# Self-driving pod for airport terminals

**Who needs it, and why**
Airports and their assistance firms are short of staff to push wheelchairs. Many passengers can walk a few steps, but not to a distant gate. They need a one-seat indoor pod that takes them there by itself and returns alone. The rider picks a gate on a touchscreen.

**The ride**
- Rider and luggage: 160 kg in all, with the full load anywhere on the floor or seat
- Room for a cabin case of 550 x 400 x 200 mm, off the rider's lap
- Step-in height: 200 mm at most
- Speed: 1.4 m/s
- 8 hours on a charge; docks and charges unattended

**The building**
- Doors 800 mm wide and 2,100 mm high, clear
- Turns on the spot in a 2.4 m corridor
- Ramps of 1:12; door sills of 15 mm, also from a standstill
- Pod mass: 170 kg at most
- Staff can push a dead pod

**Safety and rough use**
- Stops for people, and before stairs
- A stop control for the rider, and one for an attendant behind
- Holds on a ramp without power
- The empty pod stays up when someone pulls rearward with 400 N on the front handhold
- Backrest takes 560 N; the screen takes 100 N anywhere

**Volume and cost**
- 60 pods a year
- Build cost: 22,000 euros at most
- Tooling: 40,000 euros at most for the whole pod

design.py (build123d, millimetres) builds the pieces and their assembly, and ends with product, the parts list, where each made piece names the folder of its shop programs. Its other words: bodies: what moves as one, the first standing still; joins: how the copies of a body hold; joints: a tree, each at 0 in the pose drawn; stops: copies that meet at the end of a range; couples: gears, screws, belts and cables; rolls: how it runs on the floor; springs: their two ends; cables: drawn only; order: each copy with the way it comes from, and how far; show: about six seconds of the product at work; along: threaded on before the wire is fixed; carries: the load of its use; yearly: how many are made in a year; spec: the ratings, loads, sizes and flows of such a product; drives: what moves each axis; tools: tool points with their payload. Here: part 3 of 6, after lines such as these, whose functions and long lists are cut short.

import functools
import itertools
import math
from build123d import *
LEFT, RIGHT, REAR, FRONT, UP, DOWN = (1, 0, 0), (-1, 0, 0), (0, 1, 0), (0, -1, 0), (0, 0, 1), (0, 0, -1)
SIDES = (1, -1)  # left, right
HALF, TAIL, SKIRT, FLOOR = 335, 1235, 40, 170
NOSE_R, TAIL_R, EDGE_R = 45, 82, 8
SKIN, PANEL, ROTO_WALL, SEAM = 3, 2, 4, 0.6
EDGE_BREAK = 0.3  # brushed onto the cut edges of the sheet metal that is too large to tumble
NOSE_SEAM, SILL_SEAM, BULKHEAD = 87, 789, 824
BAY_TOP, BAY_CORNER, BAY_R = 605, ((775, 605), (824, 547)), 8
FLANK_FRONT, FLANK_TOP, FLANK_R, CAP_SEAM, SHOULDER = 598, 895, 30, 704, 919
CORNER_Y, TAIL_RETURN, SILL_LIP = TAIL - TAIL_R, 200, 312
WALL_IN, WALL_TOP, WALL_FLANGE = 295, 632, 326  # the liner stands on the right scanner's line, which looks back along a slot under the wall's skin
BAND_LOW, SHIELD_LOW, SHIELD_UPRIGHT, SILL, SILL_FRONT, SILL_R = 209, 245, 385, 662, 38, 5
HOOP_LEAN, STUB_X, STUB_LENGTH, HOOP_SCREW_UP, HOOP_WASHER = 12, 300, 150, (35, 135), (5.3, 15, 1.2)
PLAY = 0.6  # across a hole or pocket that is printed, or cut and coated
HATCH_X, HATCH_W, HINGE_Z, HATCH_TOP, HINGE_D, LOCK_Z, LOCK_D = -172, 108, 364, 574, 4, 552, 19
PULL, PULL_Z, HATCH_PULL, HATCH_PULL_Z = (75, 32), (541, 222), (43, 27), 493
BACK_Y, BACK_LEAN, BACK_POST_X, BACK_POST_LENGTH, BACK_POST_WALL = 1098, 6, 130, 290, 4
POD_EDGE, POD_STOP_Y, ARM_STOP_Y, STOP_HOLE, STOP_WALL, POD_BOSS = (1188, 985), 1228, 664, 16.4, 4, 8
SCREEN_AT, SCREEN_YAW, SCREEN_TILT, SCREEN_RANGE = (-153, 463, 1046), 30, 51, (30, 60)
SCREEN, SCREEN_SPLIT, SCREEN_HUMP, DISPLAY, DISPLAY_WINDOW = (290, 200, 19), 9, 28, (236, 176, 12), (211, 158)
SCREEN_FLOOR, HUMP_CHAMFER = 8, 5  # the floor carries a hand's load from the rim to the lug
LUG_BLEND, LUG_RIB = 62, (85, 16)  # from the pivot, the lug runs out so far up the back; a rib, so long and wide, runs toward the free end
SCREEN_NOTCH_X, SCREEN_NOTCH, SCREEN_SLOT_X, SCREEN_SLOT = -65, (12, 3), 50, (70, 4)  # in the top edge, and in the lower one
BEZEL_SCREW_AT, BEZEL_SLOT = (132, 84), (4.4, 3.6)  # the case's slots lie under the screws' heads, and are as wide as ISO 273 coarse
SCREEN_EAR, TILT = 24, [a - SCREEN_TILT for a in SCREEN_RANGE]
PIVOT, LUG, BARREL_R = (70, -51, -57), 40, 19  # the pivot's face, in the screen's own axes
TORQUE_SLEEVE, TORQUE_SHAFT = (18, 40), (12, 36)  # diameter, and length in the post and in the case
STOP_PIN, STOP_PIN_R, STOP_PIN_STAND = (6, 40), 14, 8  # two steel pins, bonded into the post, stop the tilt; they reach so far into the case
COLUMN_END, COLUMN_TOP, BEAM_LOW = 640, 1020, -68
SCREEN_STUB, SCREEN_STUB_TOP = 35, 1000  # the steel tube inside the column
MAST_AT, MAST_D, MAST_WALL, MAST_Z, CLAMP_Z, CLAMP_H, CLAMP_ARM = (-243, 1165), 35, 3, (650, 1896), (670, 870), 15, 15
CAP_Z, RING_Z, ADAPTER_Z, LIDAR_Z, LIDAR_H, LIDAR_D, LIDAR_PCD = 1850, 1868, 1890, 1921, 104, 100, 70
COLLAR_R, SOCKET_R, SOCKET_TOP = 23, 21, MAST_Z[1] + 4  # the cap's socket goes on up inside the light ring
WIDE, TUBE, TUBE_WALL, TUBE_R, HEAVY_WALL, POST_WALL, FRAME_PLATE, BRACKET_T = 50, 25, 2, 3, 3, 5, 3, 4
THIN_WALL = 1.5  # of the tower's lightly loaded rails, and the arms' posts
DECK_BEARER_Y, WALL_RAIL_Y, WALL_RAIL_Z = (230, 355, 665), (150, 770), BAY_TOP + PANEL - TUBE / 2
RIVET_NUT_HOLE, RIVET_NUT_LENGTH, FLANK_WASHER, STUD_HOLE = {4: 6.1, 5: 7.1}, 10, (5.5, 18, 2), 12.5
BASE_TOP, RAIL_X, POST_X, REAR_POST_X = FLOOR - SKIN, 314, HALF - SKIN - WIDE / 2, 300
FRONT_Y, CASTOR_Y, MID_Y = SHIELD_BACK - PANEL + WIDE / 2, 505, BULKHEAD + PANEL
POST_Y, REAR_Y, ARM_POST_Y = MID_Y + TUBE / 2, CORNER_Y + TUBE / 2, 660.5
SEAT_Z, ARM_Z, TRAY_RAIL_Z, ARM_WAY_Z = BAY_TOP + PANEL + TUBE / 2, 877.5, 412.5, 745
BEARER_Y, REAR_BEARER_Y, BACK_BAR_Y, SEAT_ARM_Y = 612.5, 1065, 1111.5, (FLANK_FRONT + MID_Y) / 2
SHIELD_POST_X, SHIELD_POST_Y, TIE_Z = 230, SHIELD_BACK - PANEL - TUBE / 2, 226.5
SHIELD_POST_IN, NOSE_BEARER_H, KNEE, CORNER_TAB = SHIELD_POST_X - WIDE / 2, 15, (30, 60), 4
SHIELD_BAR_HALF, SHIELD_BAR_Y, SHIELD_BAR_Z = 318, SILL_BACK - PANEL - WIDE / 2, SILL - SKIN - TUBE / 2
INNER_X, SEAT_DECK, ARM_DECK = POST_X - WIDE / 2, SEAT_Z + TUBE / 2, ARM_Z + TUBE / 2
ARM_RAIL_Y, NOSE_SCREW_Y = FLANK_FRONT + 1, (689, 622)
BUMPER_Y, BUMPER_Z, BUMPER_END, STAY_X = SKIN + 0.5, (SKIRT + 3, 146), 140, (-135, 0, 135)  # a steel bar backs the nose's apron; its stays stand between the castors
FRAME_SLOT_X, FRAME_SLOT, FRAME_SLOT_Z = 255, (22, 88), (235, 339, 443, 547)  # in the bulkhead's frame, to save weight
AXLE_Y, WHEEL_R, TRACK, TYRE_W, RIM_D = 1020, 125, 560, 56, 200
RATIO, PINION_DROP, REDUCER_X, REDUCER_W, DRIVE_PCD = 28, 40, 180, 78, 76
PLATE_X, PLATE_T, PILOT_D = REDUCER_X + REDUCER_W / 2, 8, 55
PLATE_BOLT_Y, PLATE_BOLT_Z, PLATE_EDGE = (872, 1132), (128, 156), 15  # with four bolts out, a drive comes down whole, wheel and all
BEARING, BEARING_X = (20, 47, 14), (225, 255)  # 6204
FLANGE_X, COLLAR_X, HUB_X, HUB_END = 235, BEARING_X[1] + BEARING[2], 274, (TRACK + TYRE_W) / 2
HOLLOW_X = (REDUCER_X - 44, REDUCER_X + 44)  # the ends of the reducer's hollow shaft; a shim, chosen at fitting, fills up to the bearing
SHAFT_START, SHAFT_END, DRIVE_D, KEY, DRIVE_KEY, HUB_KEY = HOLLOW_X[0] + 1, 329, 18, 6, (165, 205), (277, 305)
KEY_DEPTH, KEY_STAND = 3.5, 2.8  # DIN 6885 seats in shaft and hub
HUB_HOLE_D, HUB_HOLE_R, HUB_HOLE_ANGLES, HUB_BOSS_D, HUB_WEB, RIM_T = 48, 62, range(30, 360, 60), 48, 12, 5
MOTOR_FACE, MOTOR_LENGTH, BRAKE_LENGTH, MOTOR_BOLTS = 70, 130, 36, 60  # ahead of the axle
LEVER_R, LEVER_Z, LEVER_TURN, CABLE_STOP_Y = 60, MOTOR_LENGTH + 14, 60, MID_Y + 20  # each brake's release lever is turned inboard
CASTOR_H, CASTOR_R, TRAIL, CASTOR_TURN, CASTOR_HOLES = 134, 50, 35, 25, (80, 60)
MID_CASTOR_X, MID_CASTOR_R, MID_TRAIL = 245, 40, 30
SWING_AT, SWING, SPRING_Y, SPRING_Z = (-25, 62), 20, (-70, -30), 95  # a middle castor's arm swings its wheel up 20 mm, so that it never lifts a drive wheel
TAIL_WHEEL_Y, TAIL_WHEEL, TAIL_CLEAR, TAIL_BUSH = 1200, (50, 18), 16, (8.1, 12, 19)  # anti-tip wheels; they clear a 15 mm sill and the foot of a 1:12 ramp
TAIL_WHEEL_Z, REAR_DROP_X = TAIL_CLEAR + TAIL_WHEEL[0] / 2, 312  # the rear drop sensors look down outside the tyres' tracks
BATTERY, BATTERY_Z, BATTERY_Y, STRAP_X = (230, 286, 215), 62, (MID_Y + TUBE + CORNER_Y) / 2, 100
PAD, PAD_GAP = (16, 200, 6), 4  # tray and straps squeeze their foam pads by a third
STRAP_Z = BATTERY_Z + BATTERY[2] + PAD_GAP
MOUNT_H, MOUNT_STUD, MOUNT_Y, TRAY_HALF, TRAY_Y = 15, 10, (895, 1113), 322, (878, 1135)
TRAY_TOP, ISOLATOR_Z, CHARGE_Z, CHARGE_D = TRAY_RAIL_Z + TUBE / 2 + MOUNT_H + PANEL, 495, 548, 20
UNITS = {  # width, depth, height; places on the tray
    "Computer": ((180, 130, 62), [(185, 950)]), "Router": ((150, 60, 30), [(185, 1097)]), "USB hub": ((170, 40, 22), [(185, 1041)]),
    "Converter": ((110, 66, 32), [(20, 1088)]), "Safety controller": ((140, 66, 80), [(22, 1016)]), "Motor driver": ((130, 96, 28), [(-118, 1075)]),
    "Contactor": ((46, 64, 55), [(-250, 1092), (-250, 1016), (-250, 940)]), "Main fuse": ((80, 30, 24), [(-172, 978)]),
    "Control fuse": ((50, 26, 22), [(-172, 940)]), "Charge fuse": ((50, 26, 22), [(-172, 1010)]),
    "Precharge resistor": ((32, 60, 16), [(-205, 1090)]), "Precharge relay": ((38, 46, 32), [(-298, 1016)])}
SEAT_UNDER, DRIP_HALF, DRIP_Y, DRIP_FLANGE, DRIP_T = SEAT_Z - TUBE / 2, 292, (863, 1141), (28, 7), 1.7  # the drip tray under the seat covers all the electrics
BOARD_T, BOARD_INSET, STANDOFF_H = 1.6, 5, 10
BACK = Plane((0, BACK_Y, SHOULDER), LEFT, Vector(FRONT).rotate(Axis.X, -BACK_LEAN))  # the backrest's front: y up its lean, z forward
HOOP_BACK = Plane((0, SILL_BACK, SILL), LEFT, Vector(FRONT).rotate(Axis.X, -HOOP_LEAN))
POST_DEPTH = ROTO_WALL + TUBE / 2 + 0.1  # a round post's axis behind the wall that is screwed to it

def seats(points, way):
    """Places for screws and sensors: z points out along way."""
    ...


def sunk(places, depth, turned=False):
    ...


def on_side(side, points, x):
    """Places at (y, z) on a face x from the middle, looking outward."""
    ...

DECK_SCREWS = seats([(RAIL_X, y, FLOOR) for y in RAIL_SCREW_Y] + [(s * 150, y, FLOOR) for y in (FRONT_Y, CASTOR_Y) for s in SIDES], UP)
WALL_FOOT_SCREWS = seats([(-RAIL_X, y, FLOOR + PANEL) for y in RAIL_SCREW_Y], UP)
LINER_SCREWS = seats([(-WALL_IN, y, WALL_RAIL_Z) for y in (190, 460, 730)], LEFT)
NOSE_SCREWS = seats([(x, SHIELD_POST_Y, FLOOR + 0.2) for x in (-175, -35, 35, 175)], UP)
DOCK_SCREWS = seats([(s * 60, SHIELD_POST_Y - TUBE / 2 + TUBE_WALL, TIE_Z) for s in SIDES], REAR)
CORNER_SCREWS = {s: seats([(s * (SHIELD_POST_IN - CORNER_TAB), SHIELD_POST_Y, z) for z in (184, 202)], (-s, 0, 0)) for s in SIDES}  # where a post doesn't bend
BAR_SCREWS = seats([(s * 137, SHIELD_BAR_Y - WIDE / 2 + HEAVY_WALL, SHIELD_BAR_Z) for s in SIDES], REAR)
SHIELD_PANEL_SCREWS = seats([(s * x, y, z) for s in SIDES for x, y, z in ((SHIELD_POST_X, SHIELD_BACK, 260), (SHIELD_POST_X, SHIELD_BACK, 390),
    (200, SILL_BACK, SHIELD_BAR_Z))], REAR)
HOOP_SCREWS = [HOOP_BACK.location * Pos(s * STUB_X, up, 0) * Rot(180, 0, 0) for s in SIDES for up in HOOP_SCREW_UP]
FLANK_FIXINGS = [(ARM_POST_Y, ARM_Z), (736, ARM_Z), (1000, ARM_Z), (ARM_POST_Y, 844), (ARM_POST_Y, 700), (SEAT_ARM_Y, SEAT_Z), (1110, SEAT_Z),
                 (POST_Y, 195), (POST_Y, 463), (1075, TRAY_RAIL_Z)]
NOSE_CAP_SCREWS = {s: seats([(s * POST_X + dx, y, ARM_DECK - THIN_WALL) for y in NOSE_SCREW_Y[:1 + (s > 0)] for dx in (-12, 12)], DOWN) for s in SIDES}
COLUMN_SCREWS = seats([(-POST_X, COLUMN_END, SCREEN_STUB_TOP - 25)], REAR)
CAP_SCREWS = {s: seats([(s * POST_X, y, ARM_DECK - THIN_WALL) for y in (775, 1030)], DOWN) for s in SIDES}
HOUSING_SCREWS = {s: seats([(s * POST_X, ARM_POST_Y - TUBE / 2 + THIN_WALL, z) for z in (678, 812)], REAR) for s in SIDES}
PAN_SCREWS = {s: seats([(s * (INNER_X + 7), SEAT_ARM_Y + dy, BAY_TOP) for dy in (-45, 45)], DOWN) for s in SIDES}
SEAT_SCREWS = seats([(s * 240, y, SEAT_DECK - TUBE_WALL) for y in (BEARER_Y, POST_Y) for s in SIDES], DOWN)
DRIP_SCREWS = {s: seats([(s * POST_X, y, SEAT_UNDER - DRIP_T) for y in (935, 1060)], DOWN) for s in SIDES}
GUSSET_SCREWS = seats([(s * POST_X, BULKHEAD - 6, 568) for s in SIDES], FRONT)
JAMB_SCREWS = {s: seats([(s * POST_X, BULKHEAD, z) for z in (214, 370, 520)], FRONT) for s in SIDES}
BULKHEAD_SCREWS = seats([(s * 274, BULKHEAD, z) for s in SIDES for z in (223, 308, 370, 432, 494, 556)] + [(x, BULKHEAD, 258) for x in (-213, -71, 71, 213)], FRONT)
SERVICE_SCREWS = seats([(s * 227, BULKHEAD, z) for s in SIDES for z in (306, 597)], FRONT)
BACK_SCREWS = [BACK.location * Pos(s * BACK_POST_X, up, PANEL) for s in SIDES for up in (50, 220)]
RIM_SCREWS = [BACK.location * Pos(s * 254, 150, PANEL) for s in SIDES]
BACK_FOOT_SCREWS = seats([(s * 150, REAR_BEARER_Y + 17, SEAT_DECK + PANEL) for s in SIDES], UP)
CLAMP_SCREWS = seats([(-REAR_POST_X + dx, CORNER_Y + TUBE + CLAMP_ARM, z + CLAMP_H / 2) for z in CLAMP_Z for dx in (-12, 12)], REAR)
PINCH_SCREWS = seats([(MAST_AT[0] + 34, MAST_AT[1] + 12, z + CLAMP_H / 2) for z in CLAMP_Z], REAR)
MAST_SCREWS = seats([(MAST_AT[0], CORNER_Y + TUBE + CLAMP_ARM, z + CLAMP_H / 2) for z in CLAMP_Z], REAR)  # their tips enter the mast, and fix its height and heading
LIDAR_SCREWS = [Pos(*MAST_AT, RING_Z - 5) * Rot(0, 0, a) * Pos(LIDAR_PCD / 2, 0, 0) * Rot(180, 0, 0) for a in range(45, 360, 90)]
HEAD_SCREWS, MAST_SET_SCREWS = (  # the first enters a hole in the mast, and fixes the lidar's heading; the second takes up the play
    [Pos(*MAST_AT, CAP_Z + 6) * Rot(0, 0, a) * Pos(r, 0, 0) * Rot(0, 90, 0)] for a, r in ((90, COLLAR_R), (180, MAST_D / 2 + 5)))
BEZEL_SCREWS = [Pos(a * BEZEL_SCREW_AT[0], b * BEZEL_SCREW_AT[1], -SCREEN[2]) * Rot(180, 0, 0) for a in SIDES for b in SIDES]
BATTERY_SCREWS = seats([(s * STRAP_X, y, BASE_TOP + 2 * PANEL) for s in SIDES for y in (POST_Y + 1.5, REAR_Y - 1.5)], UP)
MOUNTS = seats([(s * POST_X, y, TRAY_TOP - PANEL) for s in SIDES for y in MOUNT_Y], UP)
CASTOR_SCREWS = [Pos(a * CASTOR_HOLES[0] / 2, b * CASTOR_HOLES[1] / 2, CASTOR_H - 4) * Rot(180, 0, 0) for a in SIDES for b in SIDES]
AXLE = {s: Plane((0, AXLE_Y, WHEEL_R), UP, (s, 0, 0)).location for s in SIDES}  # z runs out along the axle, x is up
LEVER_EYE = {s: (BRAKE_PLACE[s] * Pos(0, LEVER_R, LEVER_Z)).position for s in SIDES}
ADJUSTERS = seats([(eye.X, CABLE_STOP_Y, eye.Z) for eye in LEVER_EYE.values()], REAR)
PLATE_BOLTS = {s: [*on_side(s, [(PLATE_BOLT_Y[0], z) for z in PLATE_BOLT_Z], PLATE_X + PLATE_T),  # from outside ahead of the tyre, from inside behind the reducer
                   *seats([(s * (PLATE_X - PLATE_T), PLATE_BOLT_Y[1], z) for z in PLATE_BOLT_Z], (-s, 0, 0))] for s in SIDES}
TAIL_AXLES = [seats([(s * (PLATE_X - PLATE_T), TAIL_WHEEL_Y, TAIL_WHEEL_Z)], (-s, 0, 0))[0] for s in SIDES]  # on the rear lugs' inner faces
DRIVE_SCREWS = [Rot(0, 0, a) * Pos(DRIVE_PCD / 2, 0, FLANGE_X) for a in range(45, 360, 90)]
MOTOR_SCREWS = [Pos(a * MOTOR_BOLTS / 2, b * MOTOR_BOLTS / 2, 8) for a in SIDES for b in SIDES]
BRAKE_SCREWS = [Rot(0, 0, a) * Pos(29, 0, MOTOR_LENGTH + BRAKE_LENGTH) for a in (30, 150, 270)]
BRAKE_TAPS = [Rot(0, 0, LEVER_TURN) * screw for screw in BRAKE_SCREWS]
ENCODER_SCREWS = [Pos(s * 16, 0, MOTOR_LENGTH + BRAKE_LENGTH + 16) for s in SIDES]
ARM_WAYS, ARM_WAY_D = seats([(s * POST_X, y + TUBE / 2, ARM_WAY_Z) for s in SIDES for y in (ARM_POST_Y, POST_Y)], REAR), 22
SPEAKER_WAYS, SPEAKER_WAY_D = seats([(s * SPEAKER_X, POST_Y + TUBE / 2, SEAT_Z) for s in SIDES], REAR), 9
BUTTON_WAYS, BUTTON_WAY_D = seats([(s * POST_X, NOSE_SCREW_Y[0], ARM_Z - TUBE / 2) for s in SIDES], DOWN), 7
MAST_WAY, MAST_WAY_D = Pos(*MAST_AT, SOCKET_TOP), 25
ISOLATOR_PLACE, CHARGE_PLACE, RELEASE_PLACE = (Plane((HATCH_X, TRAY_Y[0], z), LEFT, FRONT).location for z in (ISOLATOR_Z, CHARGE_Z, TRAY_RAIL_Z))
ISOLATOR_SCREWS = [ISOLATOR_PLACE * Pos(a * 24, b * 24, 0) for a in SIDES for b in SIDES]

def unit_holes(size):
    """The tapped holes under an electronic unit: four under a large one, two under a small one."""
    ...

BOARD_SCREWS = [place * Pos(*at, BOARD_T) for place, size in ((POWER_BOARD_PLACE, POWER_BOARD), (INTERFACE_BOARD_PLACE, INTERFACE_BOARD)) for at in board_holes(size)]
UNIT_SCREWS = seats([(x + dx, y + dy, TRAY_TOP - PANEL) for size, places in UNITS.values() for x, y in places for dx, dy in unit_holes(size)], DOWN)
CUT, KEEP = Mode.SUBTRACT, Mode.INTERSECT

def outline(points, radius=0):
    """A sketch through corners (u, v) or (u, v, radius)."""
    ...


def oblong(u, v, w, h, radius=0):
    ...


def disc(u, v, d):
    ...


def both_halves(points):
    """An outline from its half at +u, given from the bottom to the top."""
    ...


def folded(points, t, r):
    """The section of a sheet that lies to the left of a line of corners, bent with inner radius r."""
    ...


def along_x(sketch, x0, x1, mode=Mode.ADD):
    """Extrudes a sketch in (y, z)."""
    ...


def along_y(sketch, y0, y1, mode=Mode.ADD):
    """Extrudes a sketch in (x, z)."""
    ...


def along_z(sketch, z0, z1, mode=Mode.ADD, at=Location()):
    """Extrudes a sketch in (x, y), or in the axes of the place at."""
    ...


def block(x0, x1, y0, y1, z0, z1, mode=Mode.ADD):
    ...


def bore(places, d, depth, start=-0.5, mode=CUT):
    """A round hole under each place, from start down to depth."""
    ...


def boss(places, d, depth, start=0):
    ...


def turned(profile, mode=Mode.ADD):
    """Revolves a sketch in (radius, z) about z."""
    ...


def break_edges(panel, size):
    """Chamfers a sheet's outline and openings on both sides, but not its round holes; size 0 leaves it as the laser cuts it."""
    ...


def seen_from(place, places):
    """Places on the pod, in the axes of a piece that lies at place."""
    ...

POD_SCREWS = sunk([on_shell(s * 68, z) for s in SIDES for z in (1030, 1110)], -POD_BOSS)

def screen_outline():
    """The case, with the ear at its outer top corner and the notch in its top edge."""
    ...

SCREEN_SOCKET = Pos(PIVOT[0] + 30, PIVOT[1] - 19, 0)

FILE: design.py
def make_screen_case():
    w, h, depth = SCREEN[0] / 2, SCREEN[1] / 2, SCREEN[2]
    pivot = Pos(PIVOT) * Rot(-SCREEN_TILT, 0, 0) * Rot(0, -90, 0)
    with BuildPart() as p:
        along_z(screen_outline(), -depth, -SCREEN_SPLIT)
        along_z(outline([(-w + 22, -h + 2), (w - 28, -h + 2), (w - 28, h - 8), (-32, h - 8), (-32, 17), (-w + 2, 17), (-w + 2, -h + 30), (-w + 22, -h + 30)],
                        8), -SCREEN_HUMP, -depth)
        chamfer(p.edges().group_by(Axis.Z)[0], HUMP_CHAMFER)
        along_z(oblong(0, 0, DISPLAY[0] + 0.6, DISPLAY[1] + 0.6, 2), -3 - DISPLAY[2], 0, CUT)
        along_z(oblong(0, 0, DISPLAY[0] - 12, DISPLAY[1] - 12, 2), -depth + 3, 0, CUT)
        along_z(outline([(-110, -80), (108, -80), (108, 80), (-22, 80), (-22, 7), (-110, 7)], 6), SCREEN_FLOOR - SCREEN_HUMP, 0, CUT)
        along_y(oblong(SCREEN_SLOT_X, -(depth + SCREEN_SPLIT) / 2, *SCREEN_SLOT, 1.5), -h, 1 - DISPLAY[1] / 2, CUT)
        along_x(outline([(PIVOT[1] - 22, -SCREEN_HUMP + 1), (PIVOT[1] - BARREL_R, PIVOT[2]), (PIVOT[1] + BARREL_R, PIVOT[2]),
                         (PIVOT[1] + LUG_BLEND, -SCREEN_HUMP + 1)]), PIVOT[0] - LUG, PIVOT[0])
        along_y(outline([(PIVOT[0] - LUG, -SCREEN_HUMP + 1), (PIVOT[0] - LUG, PIVOT[2] + 4), (PIVOT[0] - LUG_RIB[0], -SCREEN_HUMP + 1)]),
                PIVOT[1] - LUG_RIB[1] / 2, PIVOT[1] + LUG_RIB[1] / 2)
        boss([pivot], 2 * BARREL_R + 1, 0, -LUG)
        bore([pivot], TORQUE_SHAFT[0] + 0.4, 1, -TORQUE_SHAFT[1])
        short = math.degrees((PLAY / 2 - 0.02) / STOP_PIN_R)
        for turn in (0, 180):  # the slots whose ends stop the pins
            along_z(arc_slot(turn + TILT[0] + short, turn + TILT[1] - short, STOP_PIN[0] + PLAY), -1, STOP_PIN_STAND + 1, CUT, pivot)
        with BuildSketch(Plane.XY.offset(-depth)):  # each slot points at the middle, so the bezel stays centred however the two prints shrink
            for x, y, _ in (screw.position for screw in BEZEL_SCREWS):
                with Locations((x, y)):
                    SlotOverall(*BEZEL_SLOT, rotation=math.degrees(math.atan2(y, x)))
        extrude(amount=depth - SCREEN_SPLIT, mode=CUT)
        bore([SCREEN_SOCKET], 16, SCREEN_HUMP + 1)  # for the lead's USB-C plug
    return p.part


def arc_slot(start, end, width):
    """A round-ended slot about the screen's pivot, between two angles."""
    with BuildSketch(mode=Mode.PRIVATE) as s:
        SlotArc(Edge.make_three_point_arc(*(Vector(STOP_PIN_R, 0).rotate(Axis.Z, a) for a in (start, (start + end) / 2, end))), width)
    return s.sketch.face()


# ---------------------------------------------------------------- welded frame

RIVET_NUTS = {  # thread: the pieces whose walls are too thin to tap, and the places on them
    4: {"Side rail-1": sunk(DECK_SCREWS[:3], SKIN), "Side rail-2": sunk(WALL_FOOT_SCREWS, PANEL + SKIN), "Front member-1": sunk(DECK_SCREWS[3:5], SKIN),
        "Castor member-1": sunk(DECK_SCREWS[5:], SKIN), **{f"Shield post-{k + 1}": sunk(CORNER_SCREWS[s], CORNER_TAB) for k, s in enumerate(SIDES)},
        **{f"Front post-{k + 1}": sunk(JAMB_SCREWS[s] + sunk([GUSSET_SCREWS[k]], 6), PANEL) for k, s in enumerate(SIDES)},
        **{f"Seat arm-{k + 1}": sunk(PAN_SCREWS[s], PANEL) for k, s in enumerate(SIDES)}, "Back shell-1": sunk(RIM_SCREWS, PANEL) + sunk(POD_SCREWS, POD_BOSS)},
    5: {"Nose bearer-1": sunk(NOSE_SCREWS, SKIN + 0.2), "Middle member-1": sunk(BATTERY_SCREWS[::2], 2 * PANEL),
        "Rear member-1": sunk(BATTERY_SCREWS[1::2], 2 * PANEL),
        "Shield post-1": sunk(SHIELD_PANEL_SCREWS[:2], PANEL), "Shield post-2": sunk(SHIELD_PANEL_SCREWS[3:5], PANEL),
        "Shield bar-1": sunk(SHIELD_PANEL_SCREWS[2::3], PANEL), "Screen stub-1": sunk(COLUMN_SCREWS, COLUMN_END - ARM_RAIL_Y - SCREEN_STUB),
        "Rear post-2": sunk(CLAMP_SCREWS, CLAMP_ARM), "Tray rail-1": sunk(MOUNTS[:2], MOUNT_H), "Tray rail-2": sunk(MOUNTS[2:], MOUNT_H),
        "Rear bearer-1": sunk(BACK_FOOT_SCREWS, PANEL), "Wall rail-1": sunk(LINER_SCREWS, PANEL),
        **{f"Seat rail-{k + 1}": sunk(DRIP_SCREWS[s], DRIP_T) for k, s in enumerate(SIDES)}}}


def rivet_nut_holes(copy):
    for d, hosts in RIVET_NUTS.items():
        if copy in hosts:
            bore(hosts[copy], RIVET_NUT_HOLE[d], 6)


def tube_radius(wall):
    return TUBE_R + wall - TUBE_WALL


def tube_section(w, h, wall):
    return oblong(0, 0, w, h, tube_radius(wall)) - oblong(0, 0, w - 2 * wall, h - 2 * wall, tube_radius(wall) - wall)


def cross_tube(half, y, z, deep, high, wall=TUBE_WALL):
    along_x(Pos(y, z) * tube_section(deep, high, wall), -half, half)


def long_tube(x, y0, y1, z, wide, high, wall=TUBE_WALL):
    along_y(Pos(x, z) * tube_section(wide, high, wall), y0, y1)


def upright_tube(x, y, z0, z1, wide, deep, wall=TUBE_WALL):
    along_z(Pos(x, y) * tube_section(wide, deep, wall), z0, z1)


def flank_holes(*numbers):
    """Through both walls of a left-hand tube, for the flank's studs, which keep their screws from crushing it.
    They are drilled from one jig on the welded frame, and leave 2.7 mm all round a stud's shank, 2 mm round its flange."""
    bore(on_side(1, [FLANK_FIXINGS[k] for k in numbers], HALF), STUD_HOLE, SKIN + WIDE + 1)


def sunk_screw_holes(screws, depth, d=4.5, head=9):
    """A screw's hole in the far wall, and one for its head and key in the near wall."""
    bore(screws, d, HEAVY_WALL + 0.5)
    bore(screws, head, -1, -depth)


MEMBER_HALF = RAIL_X - TUBE / 2


def make_side_rail():
    with BuildPart() as p:
        long_tube(RAIL_X, FRONT_Y - WIDE / 2, MID_Y + TUBE, BASE_TOP - WIDE / 2, TUBE, WIDE)
        rivet_nut_holes("Side rail-1")
    return p.part


def make_front_member():
    with BuildPart() as p:
        cross_tube(MEMBER_HALF, FRONT_Y, BASE_TOP - TUBE / 2, WIDE, TUBE, HEAVY_WALL)
        rivet_nut_holes("Front member-1")
    return p.part


def make_nose_bearer():
    with BuildPart() as p:
        cross_tube(SHIELD_POST_IN, SHIELD_POST_Y, BASE_TOP - NOSE_BEARER_H / 2, TUBE, NOSE_BEARER_H)
        rivet_nut_holes("Nose bearer-1")
    return p.part


def make_bumper(edge_break=EDGE_BREAK):
    """Lies close behind the nose's apron; its ends turn back, and are welded to the side rails."""
    (low, top), x = BUMPER_Z, RAIL_X + TUBE / 2 + BRACKET_T
    with BuildPart() as p:
        along_z(folded(both_halves([(x, BUMPER_END), (x, BUMPER_Y)])[::-1], BRACKET_T, NOSE_R - SKIN - BRACKET_T), low, top)
        along_x(outline([(0, low), (NOSE_SEAM, low, 10), (BUMPER_END, BASE_TOP - WIDE, 10), (BUMPER_END, top, 5), (0, top)]), -HALF, HALF, KEEP)
        break_edges(p, edge_break)
    return p.part


def make_bumper_stay():
    """From the bumper's back up to the nose bearer and the front member."""
    (low, top), face, front, bearer, member = BUMPER_Z, BUMPER_Y + BRACKET_T, FRONT_Y - WIDE / 2, BASE_TOP - NOSE_BEARER_H, BASE_TOP - TUBE
    with BuildPart() as p:
        along_x(outline([(face, low + 5), (face + 12, low + 5, 5), (front + WIDE - 5, member - 10, 5), (front + WIDE - 5, member), (front, member), (front, bearer),
                         (front - TUBE, bearer), (face, top - 5)]), -BRACKET_T / 2, BRACKET_T / 2)
    return p.part


def make_castor_member():
    with BuildPart() as p:
        cross_tube(MEMBER_HALF, CASTOR_Y, BASE_TOP - TUBE / 2, WIDE, TUBE)
        rivet_nut_holes("Castor member-1")
    return p.part


def make_deck_bearer():
    with BuildPart() as p:
        cross_tube(MEMBER_HALF, 0, BASE_TOP - TUBE / 2, TUBE, TUBE)
    return p.part


def make_middle_member():
    with BuildPart() as p:
        cross_tube(MEMBER_HALF, MID_Y, BASE_TOP - TUBE / 2, WIDE, TUBE)
        rivet_nut_holes("Middle member-1")
    return p.part


def make_rear_member():
    with BuildPart() as p:
        cross_tube(REAR_POST_X + WIDE / 2, REAR_Y, BASE_TOP - WIDE / 2, TUBE, WIDE)
        rivet_nut_holes("Rear member-1")
    return p.part


def make_front_lug():
    """Takes a drive plate's front bolts; its toe reaches under the middle member."""
    face, end, under = MID_Y + TUBE, PLATE_BOLT_Y[0] + PLATE_EDGE, BASE_TOP - TUBE
    with BuildPart() as p:
        along_x(outline([(face, under), (MID_Y - 10, under), (MID_Y - 10, under - 10, 4), (face, BASE_TOP - WIDE), (end, BASE_TOP - WIDE, 5), (end, BASE_TOP, 5),
                         (face, BASE_TOP)]), PLATE_X - PLATE_T, PLATE_X)
        bore(PLATE_BOLTS[1][:2], 8, 2 * PLATE_T + 1)
    return p.part


def make_rear_lug():
    """Takes a drive plate's rear bolts; its foot passes under the rear member, and carries an anti-tip wheel."""
    start, under = PLATE_BOLT_Y[1] - PLATE_EDGE, BASE_TOP - WIDE
    with BuildPart() as p:
        along_x(outline([(start, under, 5), (CORNER_Y - 6, under - 14, 15), (TAIL_WHEEL_Y - 6, TAIL_WHEEL_Z - 18, 12), (TAIL_WHEEL_Y + 18, TAIL_WHEEL_Z - 6, 12),
                         (CORNER_Y + TUBE, under), (CORNER_Y, under), (CORNER_Y, BASE_TOP), (start, BASE_TOP, 5)]), PLATE_X - PLATE_T, PLATE_X)
        bore(PLATE_BOLTS[1][2:] + TAIL_AXLES[:1], 8.4, PLATE_T + 1)
    return p.part


def make_drive_plate():
    """Carries reducer and wheel, and is bolted to the frame's two lugs."""
    front, rear, low = PLATE_BOLT_Y[0] - PLATE_EDGE, PLATE_BOLT_Y[1] + PLATE_EDGE, BASE_TOP - WIDE
    with BuildPart() as p:
        along_x(outline([(front, low, 5), (AXLE_Y - 90, low - 12, 30), (AXLE_Y - 35, WHEEL_R - 52, 30), (AXLE_Y + 35, WHEEL_R - 52, 30), (rear, low, 5),
                         (rear, BASE_TOP, 5), (AXLE_Y, WHEEL_R + 53, 100), (front, BASE_TOP, 5)]), PLATE_X, PLATE_X + PLATE_T)
        bore([AXLE[1] * Pos(0, 0, FLANGE_X)], PILOT_D + 0.5, 20)
        bore([AXLE[1] * screw for screw in DRIVE_SCREWS], 9, 20)
        bore(PLATE_BOLTS[1][:2], 8.4, PLATE_T + 1)
        bore(PLATE_BOLTS[1][2:], 8, 2 * PLATE_T + 1)
    return p.part


def make_cable_stop():
    """Hangs under the middle member, behind a brake's lever, and takes the thrust of its cable's sheath."""
    eye = LEVER_EYE[1]
    with BuildPart() as p:
        along_y(outline([(eye.X - 10, BASE_TOP - TUBE), (eye.X - 10, eye.Z - 10, 5), (eye.X + 10, eye.Z - 10, 5), (eye.X + 10, BASE_TOP - TUBE)]),
                CABLE_STOP_Y - BRACKET_T, CABLE_STOP_Y)
        bore(ADJUSTERS[:1], 6, BRACKET_T + 1)
    return p.part


def make_castor_plate():
    """At the nose, a shield post stands on its front end."""
    half, front, rear = CASTOR_HOLES[0] / 2 + 13, -WIDE / 2 - TUBE - 7, CASTOR_HOLES[1] / 2 + 13
    with BuildPart() as p:
        along_z(outline([(-half, front), (half, front), (half, rear), (-half, rear)], 12) - oblong(0, 0, 60, 36, 10), CASTOR_H, BASE_TOP - TUBE)
        bore(CASTOR_SCREWS, 8, 14)
    return p.part


def make_shield_post():
    """Stands on a castor plate, and is welded up the front member's face."""
    with BuildPart() as p:
        upright_tube(SHIELD_POST_X, SHIELD_POST_Y, BASE_TOP - TUBE, SHIELD_BAR_Z - TUBE / 2, WIDE, TUBE, HEAVY_WALL)
        rivet_nut_holes("Shield post-1")
        bore(CORNER_SCREWS[1], RIVET_NUT_HOLE[4], CORNER_TAB + WIDE + 1)  # right through, so that one post serves both sides
    return p.part


def make_shield_knee():
    """Between the back of a post and the underside of the shield bar."""
    y, z = SHIELD_POST_Y + TUBE / 2, SHIELD_BAR_Z - TUBE / 2
    with BuildPart() as p:
        along_x(outline([(y, z), (y, z - KNEE[1]), (y + 5, z - KNEE[1]), (y + KNEE[0], z - 5), (y + KNEE[0], z)]), -BRACKET_T / 2, BRACKET_T / 2)
    return p.part


def make_shield_tie():
    with BuildPart() as p:
        cross_tube(SHIELD_POST_IN, SHIELD_POST_Y, TIE_Z, TUBE, TUBE)
        sunk_screw_holes(DOCK_SCREWS, TUBE)
        bore(NOSE_SCREWS, 7, 0, FLOOR - TIE_Z - TUBE)  # for the driver
    return p.part


def make_shield_bar():
    with BuildPart() as p:
        cross_tube(SHIELD_BAR_HALF, SHIELD_BAR_Y, SHIELD_BAR_Z, WIDE, TUBE, HEAVY_WALL)
        sunk_screw_holes(BAR_SCREWS, WIDE)
        rivet_nut_holes("Shield bar-1")
    return p.part


def leaning_post(lean, length, wall, place, screws):
    """A round tube along y, mitred to stand on a level rail, and tapped where screws draw a wall to it."""
    with BuildPart() as p:
        along_y(disc(0, 0, TUBE) - disc(0, 0, TUBE - 2 * wall), -10, length)
        split(bisect_by=Plane((0, 0, 0), LEFT, Vector(REAR).rotate(Axis.X, lean)))
        bore(seen_from(place, screws), 5, 12)
    return p.part


def standing(frame, x, depth, z):
    """The place, in a leaning frame, of a post whose foot stands at height z."""
    axis = frame.location * Pos(x, 0, depth)
    return axis * Pos(0, (z - axis.position.Z) / frame.y_dir.Z, 0)


STUBS = [standing(HOOP_BACK, s * STUB_X, POST_DEPTH, SILL - SKIN) for s in SIDES]
BACK_POSTS = [standing(BACK, s * BACK_POST_X, -POST_DEPTH, ARM_DECK) for s in SIDES]


def make_hoop_stub():
    return leaning_post(HOOP_LEAN, STUB_LENGTH, POST_WALL, STUBS[0], HOOP_SCREWS[:2])


def make_back_post():
    return leaning_post(BACK_LEAN, BACK_POST_LENGTH, BACK_POST_WALL, BACK_POSTS[0], BACK_SCREWS[:2])


def make_front_post():
    with BuildPart() as p:
        upright_tube(POST_X, POST_Y, BASE_TOP, ARM_Z - TUBE / 2, WIDE, TUBE)
        flank_holes(7, 8)
        rivet_nut_holes("Front post-1")
        bore(ARM_WAYS[1:2], ARM_WAY_D, TUBE + 1)
    return p.part


def make_rear_post():
    with BuildPart() as p:
        upright_tube(-REAR_POST_X, REAR_Y, BASE_TOP, ARM_DECK, WIDE, TUBE)
        rivet_nut_holes("Rear post-2")
    return p.part


def make_arm_post():
    with BuildPart() as p:
        upright_tube(POST_X, ARM_POST_Y, SEAT_DECK, ARM_Z - TUBE / 2, WIDE, TUBE, THIN_WALL)
        flank_holes(3, 4)
        sunk_screw_holes(HOUSING_SCREWS[1], TUBE)
        bore(ARM_WAYS[:1], ARM_WAY_D, TUBE + 1)
    return p.part


def make_arm_rail():
    with BuildPart() as p:
        long_tube(POST_X, ARM_RAIL_Y, CORNER_Y, ARM_Z, WIDE, TUBE, THIN_WALL)
        flank_holes(0, 1, 2)
        sunk_screw_holes(NOSE_CAP_SCREWS[1] + CAP_SCREWS[1], TUBE)
        bore(BUTTON_WAYS[:1], BUTTON_WAY_D, TUBE + 1)
    return p.part


def make_screen_stub():
    with BuildPart() as p:
        upright_tube(-POST_X, ARM_RAIL_Y + SCREEN_STUB / 2, ARM_DECK, SCREEN_STUB_TOP, SCREEN_STUB, SCREEN_STUB)
        rivet_nut_holes("Screen stub-1")
    return p.part


def make_release_bar():
    """Reaches in from the right tray rail, and takes the pull on the brakes' release knob."""
    with BuildPart() as p:
        along_x(Pos(TRAY_Y[0] + TUBE / 2, TRAY_RAIL_Z) * tube_section(TUBE, TUBE, TUBE_WALL), -INNER_X, HATCH_X + 20)
        bore([RELEASE_PLACE], 10.5, TUBE + 1)
    return p.part


def make_seat_arm():
    with BuildPart() as p:
        long_tube(POST_X, FLANK_FRONT, MID_Y, SEAT_Z, WIDE, TUBE)
        flank_holes(5)
        rivet_nut_holes("Seat arm-1")
    return p.part


def make_wall_rail():
    """Runs forward from under the right seat arm, inside the right wall."""
    with BuildPart() as p:
        long_tube(-WALL_IN - PANEL - TUBE / 2, *WALL_RAIL_Y, WALL_RAIL_Z, TUBE, TUBE, HEAVY_WALL)
        rivet_nut_holes("Wall rail-1")
    return p.part


def make_seat_rail():
    with BuildPart() as p:
        long_tube(POST_X, MID_Y + TUBE, CORNER_Y, SEAT_Z, WIDE, TUBE, THIN_WALL)
        flank_holes(6)
        rivet_nut_holes("Seat rail-1")
    return p.part


def make_tray_rail():
    with BuildPart() as p:
        long_tube(POST_X, MID_Y + TUBE, CORNER_Y, TRAY_RAIL_Z, WIDE, TUBE, THIN_WALL)
        flank_holes(9)
        rivet_nut_holes("Tray rail-1")
    return p.part


def make_seat_bearer():
    with BuildPart() as p:
        cross_tube(INNER_X, BEARER_Y, SEAT_Z, TUBE, TUBE)
        sunk_screw_holes(SEAT_SCREWS[:2], TUBE, 6.6, 13)
        bore(sunk(SPEAKER_WAYS, POST_Y - BEARER_Y), SPEAKER_WAY_D, TUBE + 1)
    return p.part


def make_rear_bearer():
    with BuildPart() as p:
        cross_tube(INNER_X, REAR_BEARER_Y, SEAT_Z, WIDE, TUBE, THIN_WALL)
        rivet_nut_holes("Rear bearer-1")
    return p.part


def make_back_bar():
    with BuildPart() as p:
        cross_tube(INNER_X, BACK_BAR_Y, ARM_Z, TUBE, TUBE)
        bore([Pos(0, BACK_BAR_Y, ARM_Z)], 4.5, TUBE)  # vent for welding
    return p.part


def make_bulkhead_frame(edge_break=EDGE_BREAK):
    with BuildPart() as p:
        plate = outline(both_halves([(INNER_X, BASE_TOP), (INNER_X, BAY_TOP + PANEL)]))
        slots = [oblong(s * FRAME_SLOT_X, z, *FRAME_SLOT, 6) for s in SIDES for z in FRAME_SLOT_Z]
        along_y(plate - [outline([(-221, 318), (232, 318), (232, 588), (-221, 588)], 6), oblong(0, 217, 464, 60, 6), oblong(0, 282, 400, 24, 6), *slots], MID_Y,
                MID_Y + FRAME_PLATE)
        bore(BULKHEAD_SCREWS + SERVICE_SCREWS, 4, PANEL + FRAME_PLATE + 1)
        break_edges(p, edge_break)
    return p.part


# ---------------------------------------------------------------- running gear

def keyway(d, z0, z1, depth, mode=CUT):
    """A round-ended key, or its seat, on the +x side of a shaft along z."""
    extrude(Plane.YZ.offset(d / 2 - KEY_DEPTH) * oblong(0, (z0 + z1) / 2, KEY, z1 - z0, KEY / 2), amount=depth, dir=LEFT, mode=mode)


def shaft_profile():
    seat, step, thread = BEARING[0] / 2, BEARING_X[0] + 0.5, HUB_END - 1
    return [(0, SHAFT_START), (DRIVE_D / 2 - 1, SHAFT_START), (DRIVE_D / 2 - 0.01, SHAFT_START + 1), (DRIVE_D / 2 - 0.01, step), (seat - 0.5, step),
            (seat, step + 0.5),
            (seat, COLLAR_X), (13.5, COLLAR_X), (13.5, HUB_X),
            (seat - 0.01, HUB_X), (seat - 0.01, thread - 0.5), (seat - 0.5, thread), (6, thread), (6, SHAFT_END - 1), (5, SHAFT_END), (0, SHAFT_END)]


SHAFT_BOLT, SHAFT_TAP = Pos(0, 0, SHAFT_START) * Rot(180, 0, 0), 16


def make_wheel_shaft():
    with BuildPart() as p:
        turned(shaft_profile())
        keyway(DRIVE_D, *DRIVE_KEY, 10)
        keyway(BEARING[0], *HUB_KEY, 10)
        bore([SHAFT_BOLT], 8, SHAFT_TAP)
        bore([SHAFT_BOLT], 6.8, SHAFT_TAP + 4)
    return p.part


def housing_profile():
    seat, start, plate = BEARING[1] / 2 - 0.01, PLATE_X + 1, PLATE_X + PLATE_T
    return [(seat + 0.5, start), (PILOT_D / 2 - 0.55, start), (PILOT_D / 2 - 0.05, start + 0.5), (PILOT_D / 2 - 0.05, plate), (49, plate), (49, FLANGE_X),
            (29, FLANGE_X), (29, COLLAR_X - 0.5), (28.5, COLLAR_X),
            (seat + 0.5, COLLAR_X), (seat, COLLAR_X - 0.5), (seat, BEARING_X[1]), (20.5, BEARING_X[1]), (20.5, BEARING_X[0] + BEARING[2]),
            (seat, BEARING_X[0] + BEARING[2]), (seat, start + 0.5)]


def make_bearing_housing():
    with BuildPart() as p:
        turned(housing_profile())
        bore(DRIVE_SCREWS, 9, 11)
    return p.part


def hub_profile():
    rim, start, seat = RIM_D / 2, HUB_END - TYRE_W, BEARING[0] / 2 + 0.01
    return [(rim - RIM_T, start), (rim - 1, start), (rim, start + 1), (rim, HUB_END - 1), (rim - 1, HUB_END), (seat + 0.5, HUB_END), (seat, HUB_END - 0.5),
            (seat, HUB_X + 0.5), (seat + 0.5, HUB_X), (rim - RIM_T, HUB_X)]


def make_wheel_hub():
    with BuildPart() as p:
        turned(hub_profile())
        along_z(disc(0, 0, RIM_D - 2 * RIM_T) - disc(0, 0, HUB_BOSS_D), HUB_X + HUB_WEB, HUB_END, CUT)
        block(0, BEARING[0] / 2 + KEY_STAND, -KEY / 2, KEY / 2, HUB_X, HUB_END, CUT)
        bore([Rot(0, 0, a) * Pos(HUB_HOLE_R, 0, HUB_END) for a in HUB_HOLE_ANGLES], HUB_HOLE_D, HUB_END - HUB_X + 1)
    return p.part


def make_tyre():
    bead = RIM_D / 2 + 0.02
    with BuildPart() as p:
        turned([(bead, HUB_END - TYRE_W), (WHEEL_R, HUB_END - TYRE_W, 14), (WHEEL_R, HUB_END, 14), (bead, HUB_END)])
    return p.part


def make_drive_key():
    with BuildPart() as p:
        keyway(DRIVE_D, *DRIVE_KEY, KEY, Mode.ADD)
    return p.part


def make_hub_key():
    with BuildPart() as p:
        keyway(BEARING[0], *HUB_KEY, KEY, Mode.ADD)
    return p.part


def ring(bore_d, d, z0, z1):
    with BuildPart() as p:
        along_z(disc(0, 0, d) - disc(0, 0, bore_d), z0, z1)
    return p.part


def spacer_profile():
    r, z0, z1 = BEARING[0] / 2 + 0.1, BEARING_X[0] + BEARING[2], BEARING_X[1]
    return [(r + 0.5, z0), (13, z0), (13.5, z0 + 0.5), (13.5, z1 - 0.5), (13, z1), (r + 0.5, z1), (r, z1 - 0.5), (r, z0 + 0.5)]


def make_bearing_spacer():
    with BuildPart() as p:
        turned(spacer_profile())
    return p.part


def make_reducer_case():
    """A helical and hypoid reducer, which the wheel can turn backward from rest. In the motor's axes: the axle lies along x, above and behind."""
    half, axle = REDUCER_W / 2, (PINION_DROP, -MOTOR_FACE)
    with BuildPart() as p:
        along_x(disc(*axle, 100), -half, half)
        along_z(disc(0, 0, 58), -MOTOR_FACE - 58, -8)
        along_z(oblong(0, 0, 76, 76, 8), -10, 0)
        along_x(disc(*axle, 70), -11, 11, CUT)
        along_x(disc(*axle, 28.2), -half, half, CUT)
        along_z(disc(0, 0, 22.4), -MOTOR_FACE - 45, 0, CUT)
        along_z(disc(0, 0, 50), -3, 0, CUT)
        bore(MOTOR_SCREWS, 5, 18, 7)
        bore(REDUCER_HOLES, 8, 17)
    return p.part


REDUCER_HOLES = [Plane((s * REDUCER_W / 2, PINION_DROP + a * DRIVE_PCD / 8**0.5, b * DRIVE_PCD / 8**0.5 - MOTOR_FACE), z_dir=(s, 0, 0)).location for s in SIDES
                 for a in SIDES for b in SIDES]


def make_reducer_output():
    """The last gear on its hollow shaft, without teeth; the stage ahead of it isn't drawn."""
    with BuildPart() as p:
        along_z(disc(0, 0, 28), *HOLLOW_X)
        along_z(disc(0, 0, 57), REDUCER_X - 10, REDUCER_X + 10)
        along_z(disc(0, 0, DRIVE_D + 0.02), *HOLLOW_X, CUT)
        block(0, DRIVE_D / 2 + KEY_STAND, -KEY / 2, KEY / 2, *HOLLOW_X, CUT)
    return p.part


def flatted(d):
    return disc(0, 0, d) - oblong(d / 2, 0, 2, d)


def make_reducer_pinion():
    with BuildPart() as p:
        along_z(disc(0, 0, 22), -MOTOR_FACE - 44.5, -4)
        along_z(flatted(11), -28, -4, CUT)
    return p.part

def make_motor_case():
    with BuildPart() as p:
        along_z(oblong(0, 0, 76, 76, 8), 0, 8)
        along_z(disc(0, 0, 72), 8, MOTOR_LENGTH)
        along_z(disc(0, 0, 49.95), -2.5, 0)
        along_z(oblong(0, 30, 24, 20, 3), 30, 56)
        along_z(disc(0, 0, 49), 18, MOTOR_LENGTH - 18, CUT)
        along_z(disc(0, 0, 12.1), -3, MOTOR_LENGTH, CUT)
        bore(MOTOR_SCREWS, 5.5, 9)
        bore(BRAKE_TAPS, 4, BRAKE_LENGTH + 12)
    return p.part


def make_motor_rotor():
    tail = MOTOR_LENGTH + BRAKE_LENGTH
    with BuildPart() as p:
        along_z(flatted(11), -26, -3)
        along_z(disc(0, 0, 12), -3, MOTOR_LENGTH)
        along_z(disc(0, 0, 48), 18.3, MOTOR_LENGTH - 18.3)
        along_z(flatted(8), MOTOR_LENGTH, tail + 11)
    return p.part


def make_brake_body():
    """Cover plate, pressure plate, springs and coil, with the release lever, its eye, and the switch that opens as soon as the lever is pulled."""
    with BuildPart() as p:
        along_z(disc(0, 0, 70), MOTOR_LENGTH, MOTOR_LENGTH + BRAKE_LENGTH)
        along_z(oblong(0, LEVER_R - 12, 10, 36, 4) - disc(0, LEVER_R, 2.5), LEVER_Z, LEVER_Z + 4)
        along_z(oblong(0, 39, 20, 14, 1), LEVER_Z + 4, LEVER_Z + 14)
        along_z(disc(0, 0, 49), MOTOR_LENGTH + 4, MOTOR_LENGTH + 10, CUT)
        along_z(disc(0, 0, 17), MOTOR_LENGTH, MOTOR_LENGTH + BRAKE_LENGTH, CUT)
        bore(BRAKE_SCREWS, 4.5, BRAKE_LENGTH + 1)
        bore(ENCODER_SCREWS, 3, 16 + 8)
    return p.part


def make_cable_adjuster():
    """A hollow screw that seats a Bowden sheath, drawn with its lock nut on the stop's face."""
    with BuildPart() as p:
        along_z(disc(0, 0, 6), -12, 10)
        along_z(hexagon(10), 0, 3)
        along_z(hexagon(8), 10, 18)
        along_z(disc(0, 0, 2.5), -12, 18, CUT)
    return p.part


def make_brake_disc():
    with BuildPart() as p:
        along_z(disc(0, 0, 16), MOTOR_LENGTH + 1, MOTOR_LENGTH + 15)
        along_z(disc(0, 0, 48), MOTOR_LENGTH + 4.2, MOTOR_LENGTH + 9.8)
        along_z(flatted(8), MOTOR_LENGTH, MOTOR_LENGTH + 16, CUT)
    return p.part


def make_encoder_body():
    start = MOTOR_LENGTH + BRAKE_LENGTH
    with BuildPart() as p:
        along_z(disc(0, 0, 42), start, start + 16)
        along_z(disc(0, 0, 27), start + 5, start + 9, CUT)
        along_z(disc(0, 0, 13), start, start + 13, CUT)
        bore(ENCODER_SCREWS, 3.4, 17)
    return p.part


def make_encoder_disc():
    start = MOTOR_LENGTH + BRAKE_LENGTH
    with BuildPart() as p:
        along_z(disc(0, 0, 12), start + 1, start + 11)
        along_z(disc(0, 0, 26), start + 6.5, start + 7.5)
        along_z(flatted(8), start, start + 12, CUT)
    return p.part


def make_castor_top():
    with BuildPart() as p:
        along_z(oblong(0, 0, CASTOR_HOLES[0] + 22, CASTOR_HOLES[1] + 22, 8), CASTOR_H - 4, CASTOR_H)
        turned([(0, CASTOR_H - 21), (14, CASTOR_H - 21), (14, CASTOR_H - 17.1), (8, CASTOR_H - 17.1), (8, CASTOR_H - 10), (30, CASTOR_H - 10),
                (30, CASTOR_H - 4), (0, CASTOR_H - 4)])
        bore(CASTOR_SCREWS, 9, 5)
    return p.part


def castor_crown():
    """The ball race on which a fork swivels."""
    along_z(disc(0, 0, 64) - disc(0, 0, 16.1), CASTOR_H - 17, CASTOR_H - 10.05)


def make_castor_fork():
    crown = CASTOR_H - 16
    with BuildPart() as p:
        castor_crown()
        for s in SIDES:
            along_x(outline([(-24, crown), (TRAIL - 9, CASTOR_R - 13, 10), (TRAIL + 16, CASTOR_R - 13, 10), (24, crown)]), s * 19 - 1.5, s * 19 + 1.5)
        along_x(disc(TRAIL, CASTOR_R, 10), -24, 24)
    return p.part


def castor_wheel(r):
    with BuildPart() as p:
        turned([(5.05, -17.3), (14, -17.3), (14, -7), (r - 12, -7), (r - 12, -15), (r, -15, 8), (r, 15, 8), (r - 12, 15), (r - 12, 7), (14, 7),
                (14, 17.3), (5.05, 17.3)])
    return p.part


def make_tail_wheel():
    """Runs on its steel bush; z = 0 is the lug's face."""
    inner, r, z0 = TAIL_BUSH[1] / 2 + 0.1, TAIL_WHEEL[0] / 2, (TAIL_BUSH[2] - TAIL_WHEEL[1]) / 2
    z1 = z0 + TAIL_WHEEL[1]
    with BuildPart() as p:
        turned([(inner, z0), (11, z0), (11, z0 + 1), (r, z0 + 1, 5), (r, z1 - 1, 5), (11, z1 - 1), (11, z1), (inner, z1)])
    return p.part


def make_sprung_fork():
    """Its nose seats the spring, which holds the arm against a cross pin."""
    (y, z), nose, crown = SWING_AT, SPRING_Y[0] - 3, CASTOR_H - 16
    cheek = [(18, crown), (-18, crown), (-30, SPRING_Z + 12), (nose, SPRING_Z + 12), (nose, SPRING_Z - 12), (y - 17, z + 8), (y - 11, z - 12, 8), (y + 11, z - 12, 8)]
    with BuildPart() as p:
        castor_crown()
        for s in SIDES:
            along_x(outline(cheek), s * 20.7, s * 23.7)
        block(-23, 23, nose, SPRING_Y[0], SPRING_Z - 12, SPRING_Z + 12)
        along_x(disc(*SWING_AT, 10), -23, 23)
        along_x(disc(SPRING_Y[1] + 6, SPRING_Z + 6, 6), -23, 23)
    return p.part


def make_sprung_arm():
    """A bell crank: the wheel trails behind its pivot, and the spring pushes on the bridge above it."""
    (y, z), bridge, top = SWING_AT, SPRING_Y[1] + 3, SPRING_Z + 11
    cheek = [(SPRING_Y[1] - 3, top), (bridge, top), (bridge, SPRING_Z - 5), (y + 11, z + 8), (MID_TRAIL + 14, MID_CASTOR_R + 5, 8), (MID_TRAIL + 5, MID_CASTOR_R - 14, 8),
             (y - 12, z - 6, 8)]
    with BuildPart() as p:
        for s in SIDES:
            along_x(outline(cheek) - disc(*SWING_AT, 10.1), s * 17.5, s * 20.5)
        block(-20, 20, SPRING_Y[1], bridge, SPRING_Z - 11, top)
        along_x(disc(MID_TRAIL, MID_CASTOR_R, 10), -20, 20)
    return p.part


# ---------------------------------------------------------------- mast

def make_mast():
    with BuildPart() as p:
        along_z(disc(0, 0, MAST_D) - disc(0, 0, MAST_D - 2 * MAST_WALL), *MAST_Z)
        bore(seen_from(Pos(*MAST_AT), MAST_SCREWS), 5.5, 18)
        bore(seen_from(Pos(*MAST_AT), HEAD_SCREWS), 4.2, 12)
    return p.part


def clamp_outline():
    """Round the mast, with an arm behind the rear post and two ears for the pinch screw."""
    post = CORNER_Y + TUBE - MAST_AT[1]
    reach = -REAR_POST_X - MAST_AT[0] - 20
    return outline([(reach, post, 2), (-26, post, 5.5), (-26, -26, 20), (24, -26, 8), (24, -12, 5.5), (41, -12, 2), (41, 12, 2), (24, 12, 5.5),
                    (24, post + CLAMP_ARM, 7), (reach, post + CLAMP_ARM, 3)])


CLAMP_PLACES = [Pos(*MAST_AT, z) for z in CLAMP_Z]
CLAMP_SLIT, CLAMP_BORE = 4, MAST_D + 0.04


def make_mast_clamp():
    with BuildPart() as p:
        along_z(clamp_outline() - disc(0, 0, CLAMP_BORE) - oblong(30, 0, 40, CLAMP_SLIT), 0, CLAMP_H)
        bore(seen_from(CLAMP_PLACES[0], CLAMP_SCREWS[:2]), 5.5, CLAMP_ARM + 1)
        bore(seen_from(CLAMP_PLACES[0], PINCH_SCREWS[:1]), 5.5, 11)
        bore(seen_from(CLAMP_PLACES[0], PINCH_SCREWS[:1]), 5, 25, 11)
        bore(seen_from(CLAMP_PLACES[0], MAST_SCREWS[:1]), 5, 14)
    return p.part


def mast_cap_profile():
    socket, rim = MAST_D / 2 + 0.1, LIDAR_D / 2 - 1
    return [(socket + 0.5, CAP_Z), (COLLAR_R - 1, CAP_Z), (COLLAR_R, CAP_Z + 1), (COLLAR_R, RING_Z - 5), (rim - 1, RING_Z - 5), (rim, RING_Z - 4), (rim, RING_Z),
            (SOCKET_R, RING_Z), (SOCKET_R, SOCKET_TOP - 1), (SOCKET_R - 1, SOCKET_TOP), (MAST_WAY_D / 2, SOCKET_TOP), (MAST_WAY_D / 2, MAST_Z[1]),
            (socket, MAST_Z[1]), (socket, CAP_Z + 0.5)]


def make_mast_cap():
    with BuildPart() as p:
        turned(mast_cap_profile())
        bore(seen_from(Pos(*MAST_AT), LIDAR_SCREWS), 4.5, 6)
        bore(seen_from(Pos(*MAST_AT), HEAD_SCREWS + MAST_SET_SCREWS), 4, 7, -2)
    return p.part


def light_ring_profile():
    r = LIDAR_D / 2 + 2
    return [(43, RING_Z), (r - 2, RING_Z), (r, RING_Z + 2), (r, ADAPTER_Z - 2), (r - 2, ADAPTER_Z), (43, ADAPTER_Z)]


def make_light_ring():
    with BuildPart() as p:
        turned(light_ring_profile())
    return p.part


def adapter_profile():
    r = LIDAR_D / 2 - 1
    return [(26, LIDAR_Z - 6), (39, LIDAR_Z - 6), (39, ADAPTER_Z - 3), (42.3, ADAPTER_Z - 3), (42.8, ADAPTER_Z - 2.5), (42.8, ADAPTER_Z),
            (r, ADAPTER_Z), (r, LIDAR_Z - 0.5),
            (r - 0.5, LIDAR_Z), (26, LIDAR_Z)]


def make_lidar_adapter():
    with BuildPart() as p:
        turned(adapter_profile())
        bore(seen_from(Pos(*MAST_AT), LIDAR_SCREWS), 4.5, 70)
    return p.part


def make_lidar_case():
    r, top = LIDAR_D / 2, LIDAR_Z + LIDAR_H
    ribs = [q for z in range(LIDAR_Z + 4, LIDAR_Z + 22, 6) for q in ((r, z), (r - 1, z + 1), (r, z + 2))]
    with BuildPart() as p:
        turned([(0, LIDAR_Z), (r, LIDAR_Z), *ribs, (r, LIDAR_Z + 27), (r - 4, LIDAR_Z + 27), (r - 4, top - 9), (r - 0.5, top - 9), (r - 0.5, top, 4), (0, top)])
        bore(seen_from(Pos(*MAST_AT), LIDAR_SCREWS), 4, LIDAR_Z - RING_Z + 5 + 10)
    return p.part


def make_lidar_window():
    return ring(LIDAR_D - 8, LIDAR_D - 2, LIDAR_Z + 27, LIDAR_Z + LIDAR_H - 9)


def make_ring_light():
    return ring(44, 60, RING_Z, RING_Z + 8)


# ---------------------------------------------------------------- battery and electronics

def make_battery_tray(edge_break=EDGE_BREAK):
    y0, y1, top, half = MID_Y + TUBE + 2, CORNER_Y - 2, BASE_TOP, BATTERY[0] / 2 - 3
    floor, lip = BATTERY_Z - PANEL, BATTERY[0] / 2 + PAD_GAP + PANEL
    with BuildPart() as p:
        along_x(folded([(MID_Y + FRAME_PLATE + 4, top), (y0, top), (y0, floor), (y1, floor), (y1, top), (CORNER_Y + TUBE, top)], PANEL, PANEL), -half, half)
        along_y(folded([(-lip, floor + 22), (-lip, floor), (lip, floor), (lip, floor + 22)], PANEL, PANEL), y0 + 25, y1 - 25)
        along_z(oblong(0, MID_Y, PULL[0] + 30, 36, 3), top, top + PANEL, CUT)  # to pass the lower pull
        bore(BATTERY_SCREWS, 6.6, 5)
        break_edges(p, edge_break)
    return p.part


def make_battery_strap(edge_break=EDGE_BREAK):
    y0, y1, foot, top = MID_Y + TUBE + 4, CORNER_Y - 4, BASE_TOP + PANEL, STRAP_Z
    with BuildPart() as p:
        along_x(folded([(MID_Y + FRAME_PLATE + 4, foot), (y0, foot), (y0, top), (y1, top), (y1, foot), (CORNER_Y + TUBE - 2, foot)], PANEL, PANEL), -12, 12)
        bore(seen_from(Pos(STRAP_X, 0, 0), BATTERY_SCREWS[:2]), 6.6, 3)
        break_edges(p, edge_break)
    return p.part


def make_battery_pad():
    return slab(*PAD)


BATTERY_POLES = [Pos(s * 45, BATTERY_Y + 100, BATTERY_Z + BATTERY[2] + 12) for s in SIDES]
BATTERY_PORT = Pos(0, BATTERY_Y + 100, BATTERY_Z + BATTERY[2] + 8)  # reports charge and temperature


def make_battery():
    with BuildPart() as p:
        along_z(oblong(0, BATTERY_Y, BATTERY[0], BATTERY[1], 6), BATTERY_Z, BATTERY_Z + BATTERY[2])
        fillet(p.edges().filter_by(Axis.Z, reverse=True), 4)
        boss(BATTERY_POLES, 18, 13)
        boss([BATTERY_PORT], 14, 9)
    return p.part


def make_electronics_tray(edge_break=EDGE_BREAK):
    low, (y0, y1) = TRAY_TOP - PANEL, TRAY_Y
    with BuildPart() as p:
        along_x(folded([(y0, CHARGE_Z + 20), (y0, low), (y1, low), (y1, low + 22)], PANEL, PANEL), -TRAY_HALF, TRAY_HALF)
        for x0, x1 in ((-TRAY_HALF - 1, HATCH_X - 42), (HATCH_X + 42, TRAY_HALF + 1)):
            block(x0, x1, y0 - 1, y0 + 3, low + 22, CHARGE_Z + 22, CUT)
        bore(MOUNTS, 5.5, 1, -3)
        bore(UNIT_SCREWS + ISOLATOR_SCREWS, 4.5, 3)
        bore(BOARD_SCREWS, 4.2, STANDOFF_H + 3)
        bore([ISOLATOR_PLACE], 34, 3)
        bore([CHARGE_PLACE], CHARGE_D + 0.4, 3)
        break_edges(p, edge_break)
    return p.part


def unit(name, fins=0, rows=1):
    """The case of a bought electronic unit, with rows of sockets on top, and fins if it has any."""
    w, d, h = size = UNITS[name][0]
    with BuildPart() as p:
        along_z(oblong(0, 0, w, d, 3), 0, h)
        for k in range(fins):
            along_x(oblong(-d / 2 + 26 + k * (d - 34) / (fins - 1), h, 5, 16), -w / 2, w / 2, CUT)
        for s in SIDES[:rows]:
            along_z(oblong(0, s * (11 - d / 2), w - 14, 12), h, h + 8)
        bore(seats(unit_holes(size), DOWN), 4, 9)
    return p.part


def make_isolator():
    with BuildPart() as p:
        along_z(oblong(0, 0, 64, 64, 6), -PANEL - 40, -PANEL)
        along_z(disc(0, 0, 32), -PANEL, 10)
        along_z(oblong(0, 0, 10, 30, 4), 10, 26)
        bore(seen_from(ISOLATOR_PLACE, ISOLATOR_SCREWS), 4, 11)
    return p.part


def make_release_knob():
    """Pulled and turned, it holds both brakes off, so that the pod can be pushed; the switches on the brakes then keep the drives dead."""
    with BuildPart() as p:
        turned([(0, -40), (5, -40), (5, 0), (8, 0), (8, 3), (3, 3), (3, 14), (14, 16), (14, 24, 3), (0, 24)])
    return p.part


def make_charge_socket():
    """For a plug-in charger, which wakes a battery whose protection has cut off; its third pole stops the drives."""
    r = CHARGE_D / 2
    with BuildPart() as p:
        turned([(0, -28), (r, -28), (r, 0), (r + 3, 0), (r + 3, 3), (r - 2, 3), (r - 2, -10), (0, -10)])
    return p.part


def make_cable_lug():
    with BuildPart() as p:
        along_z(oblong(2.5, 0, 15, 9, 3) - disc(0, 0, 4.3), 0, 1)
        along_z(disc(7, 0, 5.6), 1, 12)
    return p.part
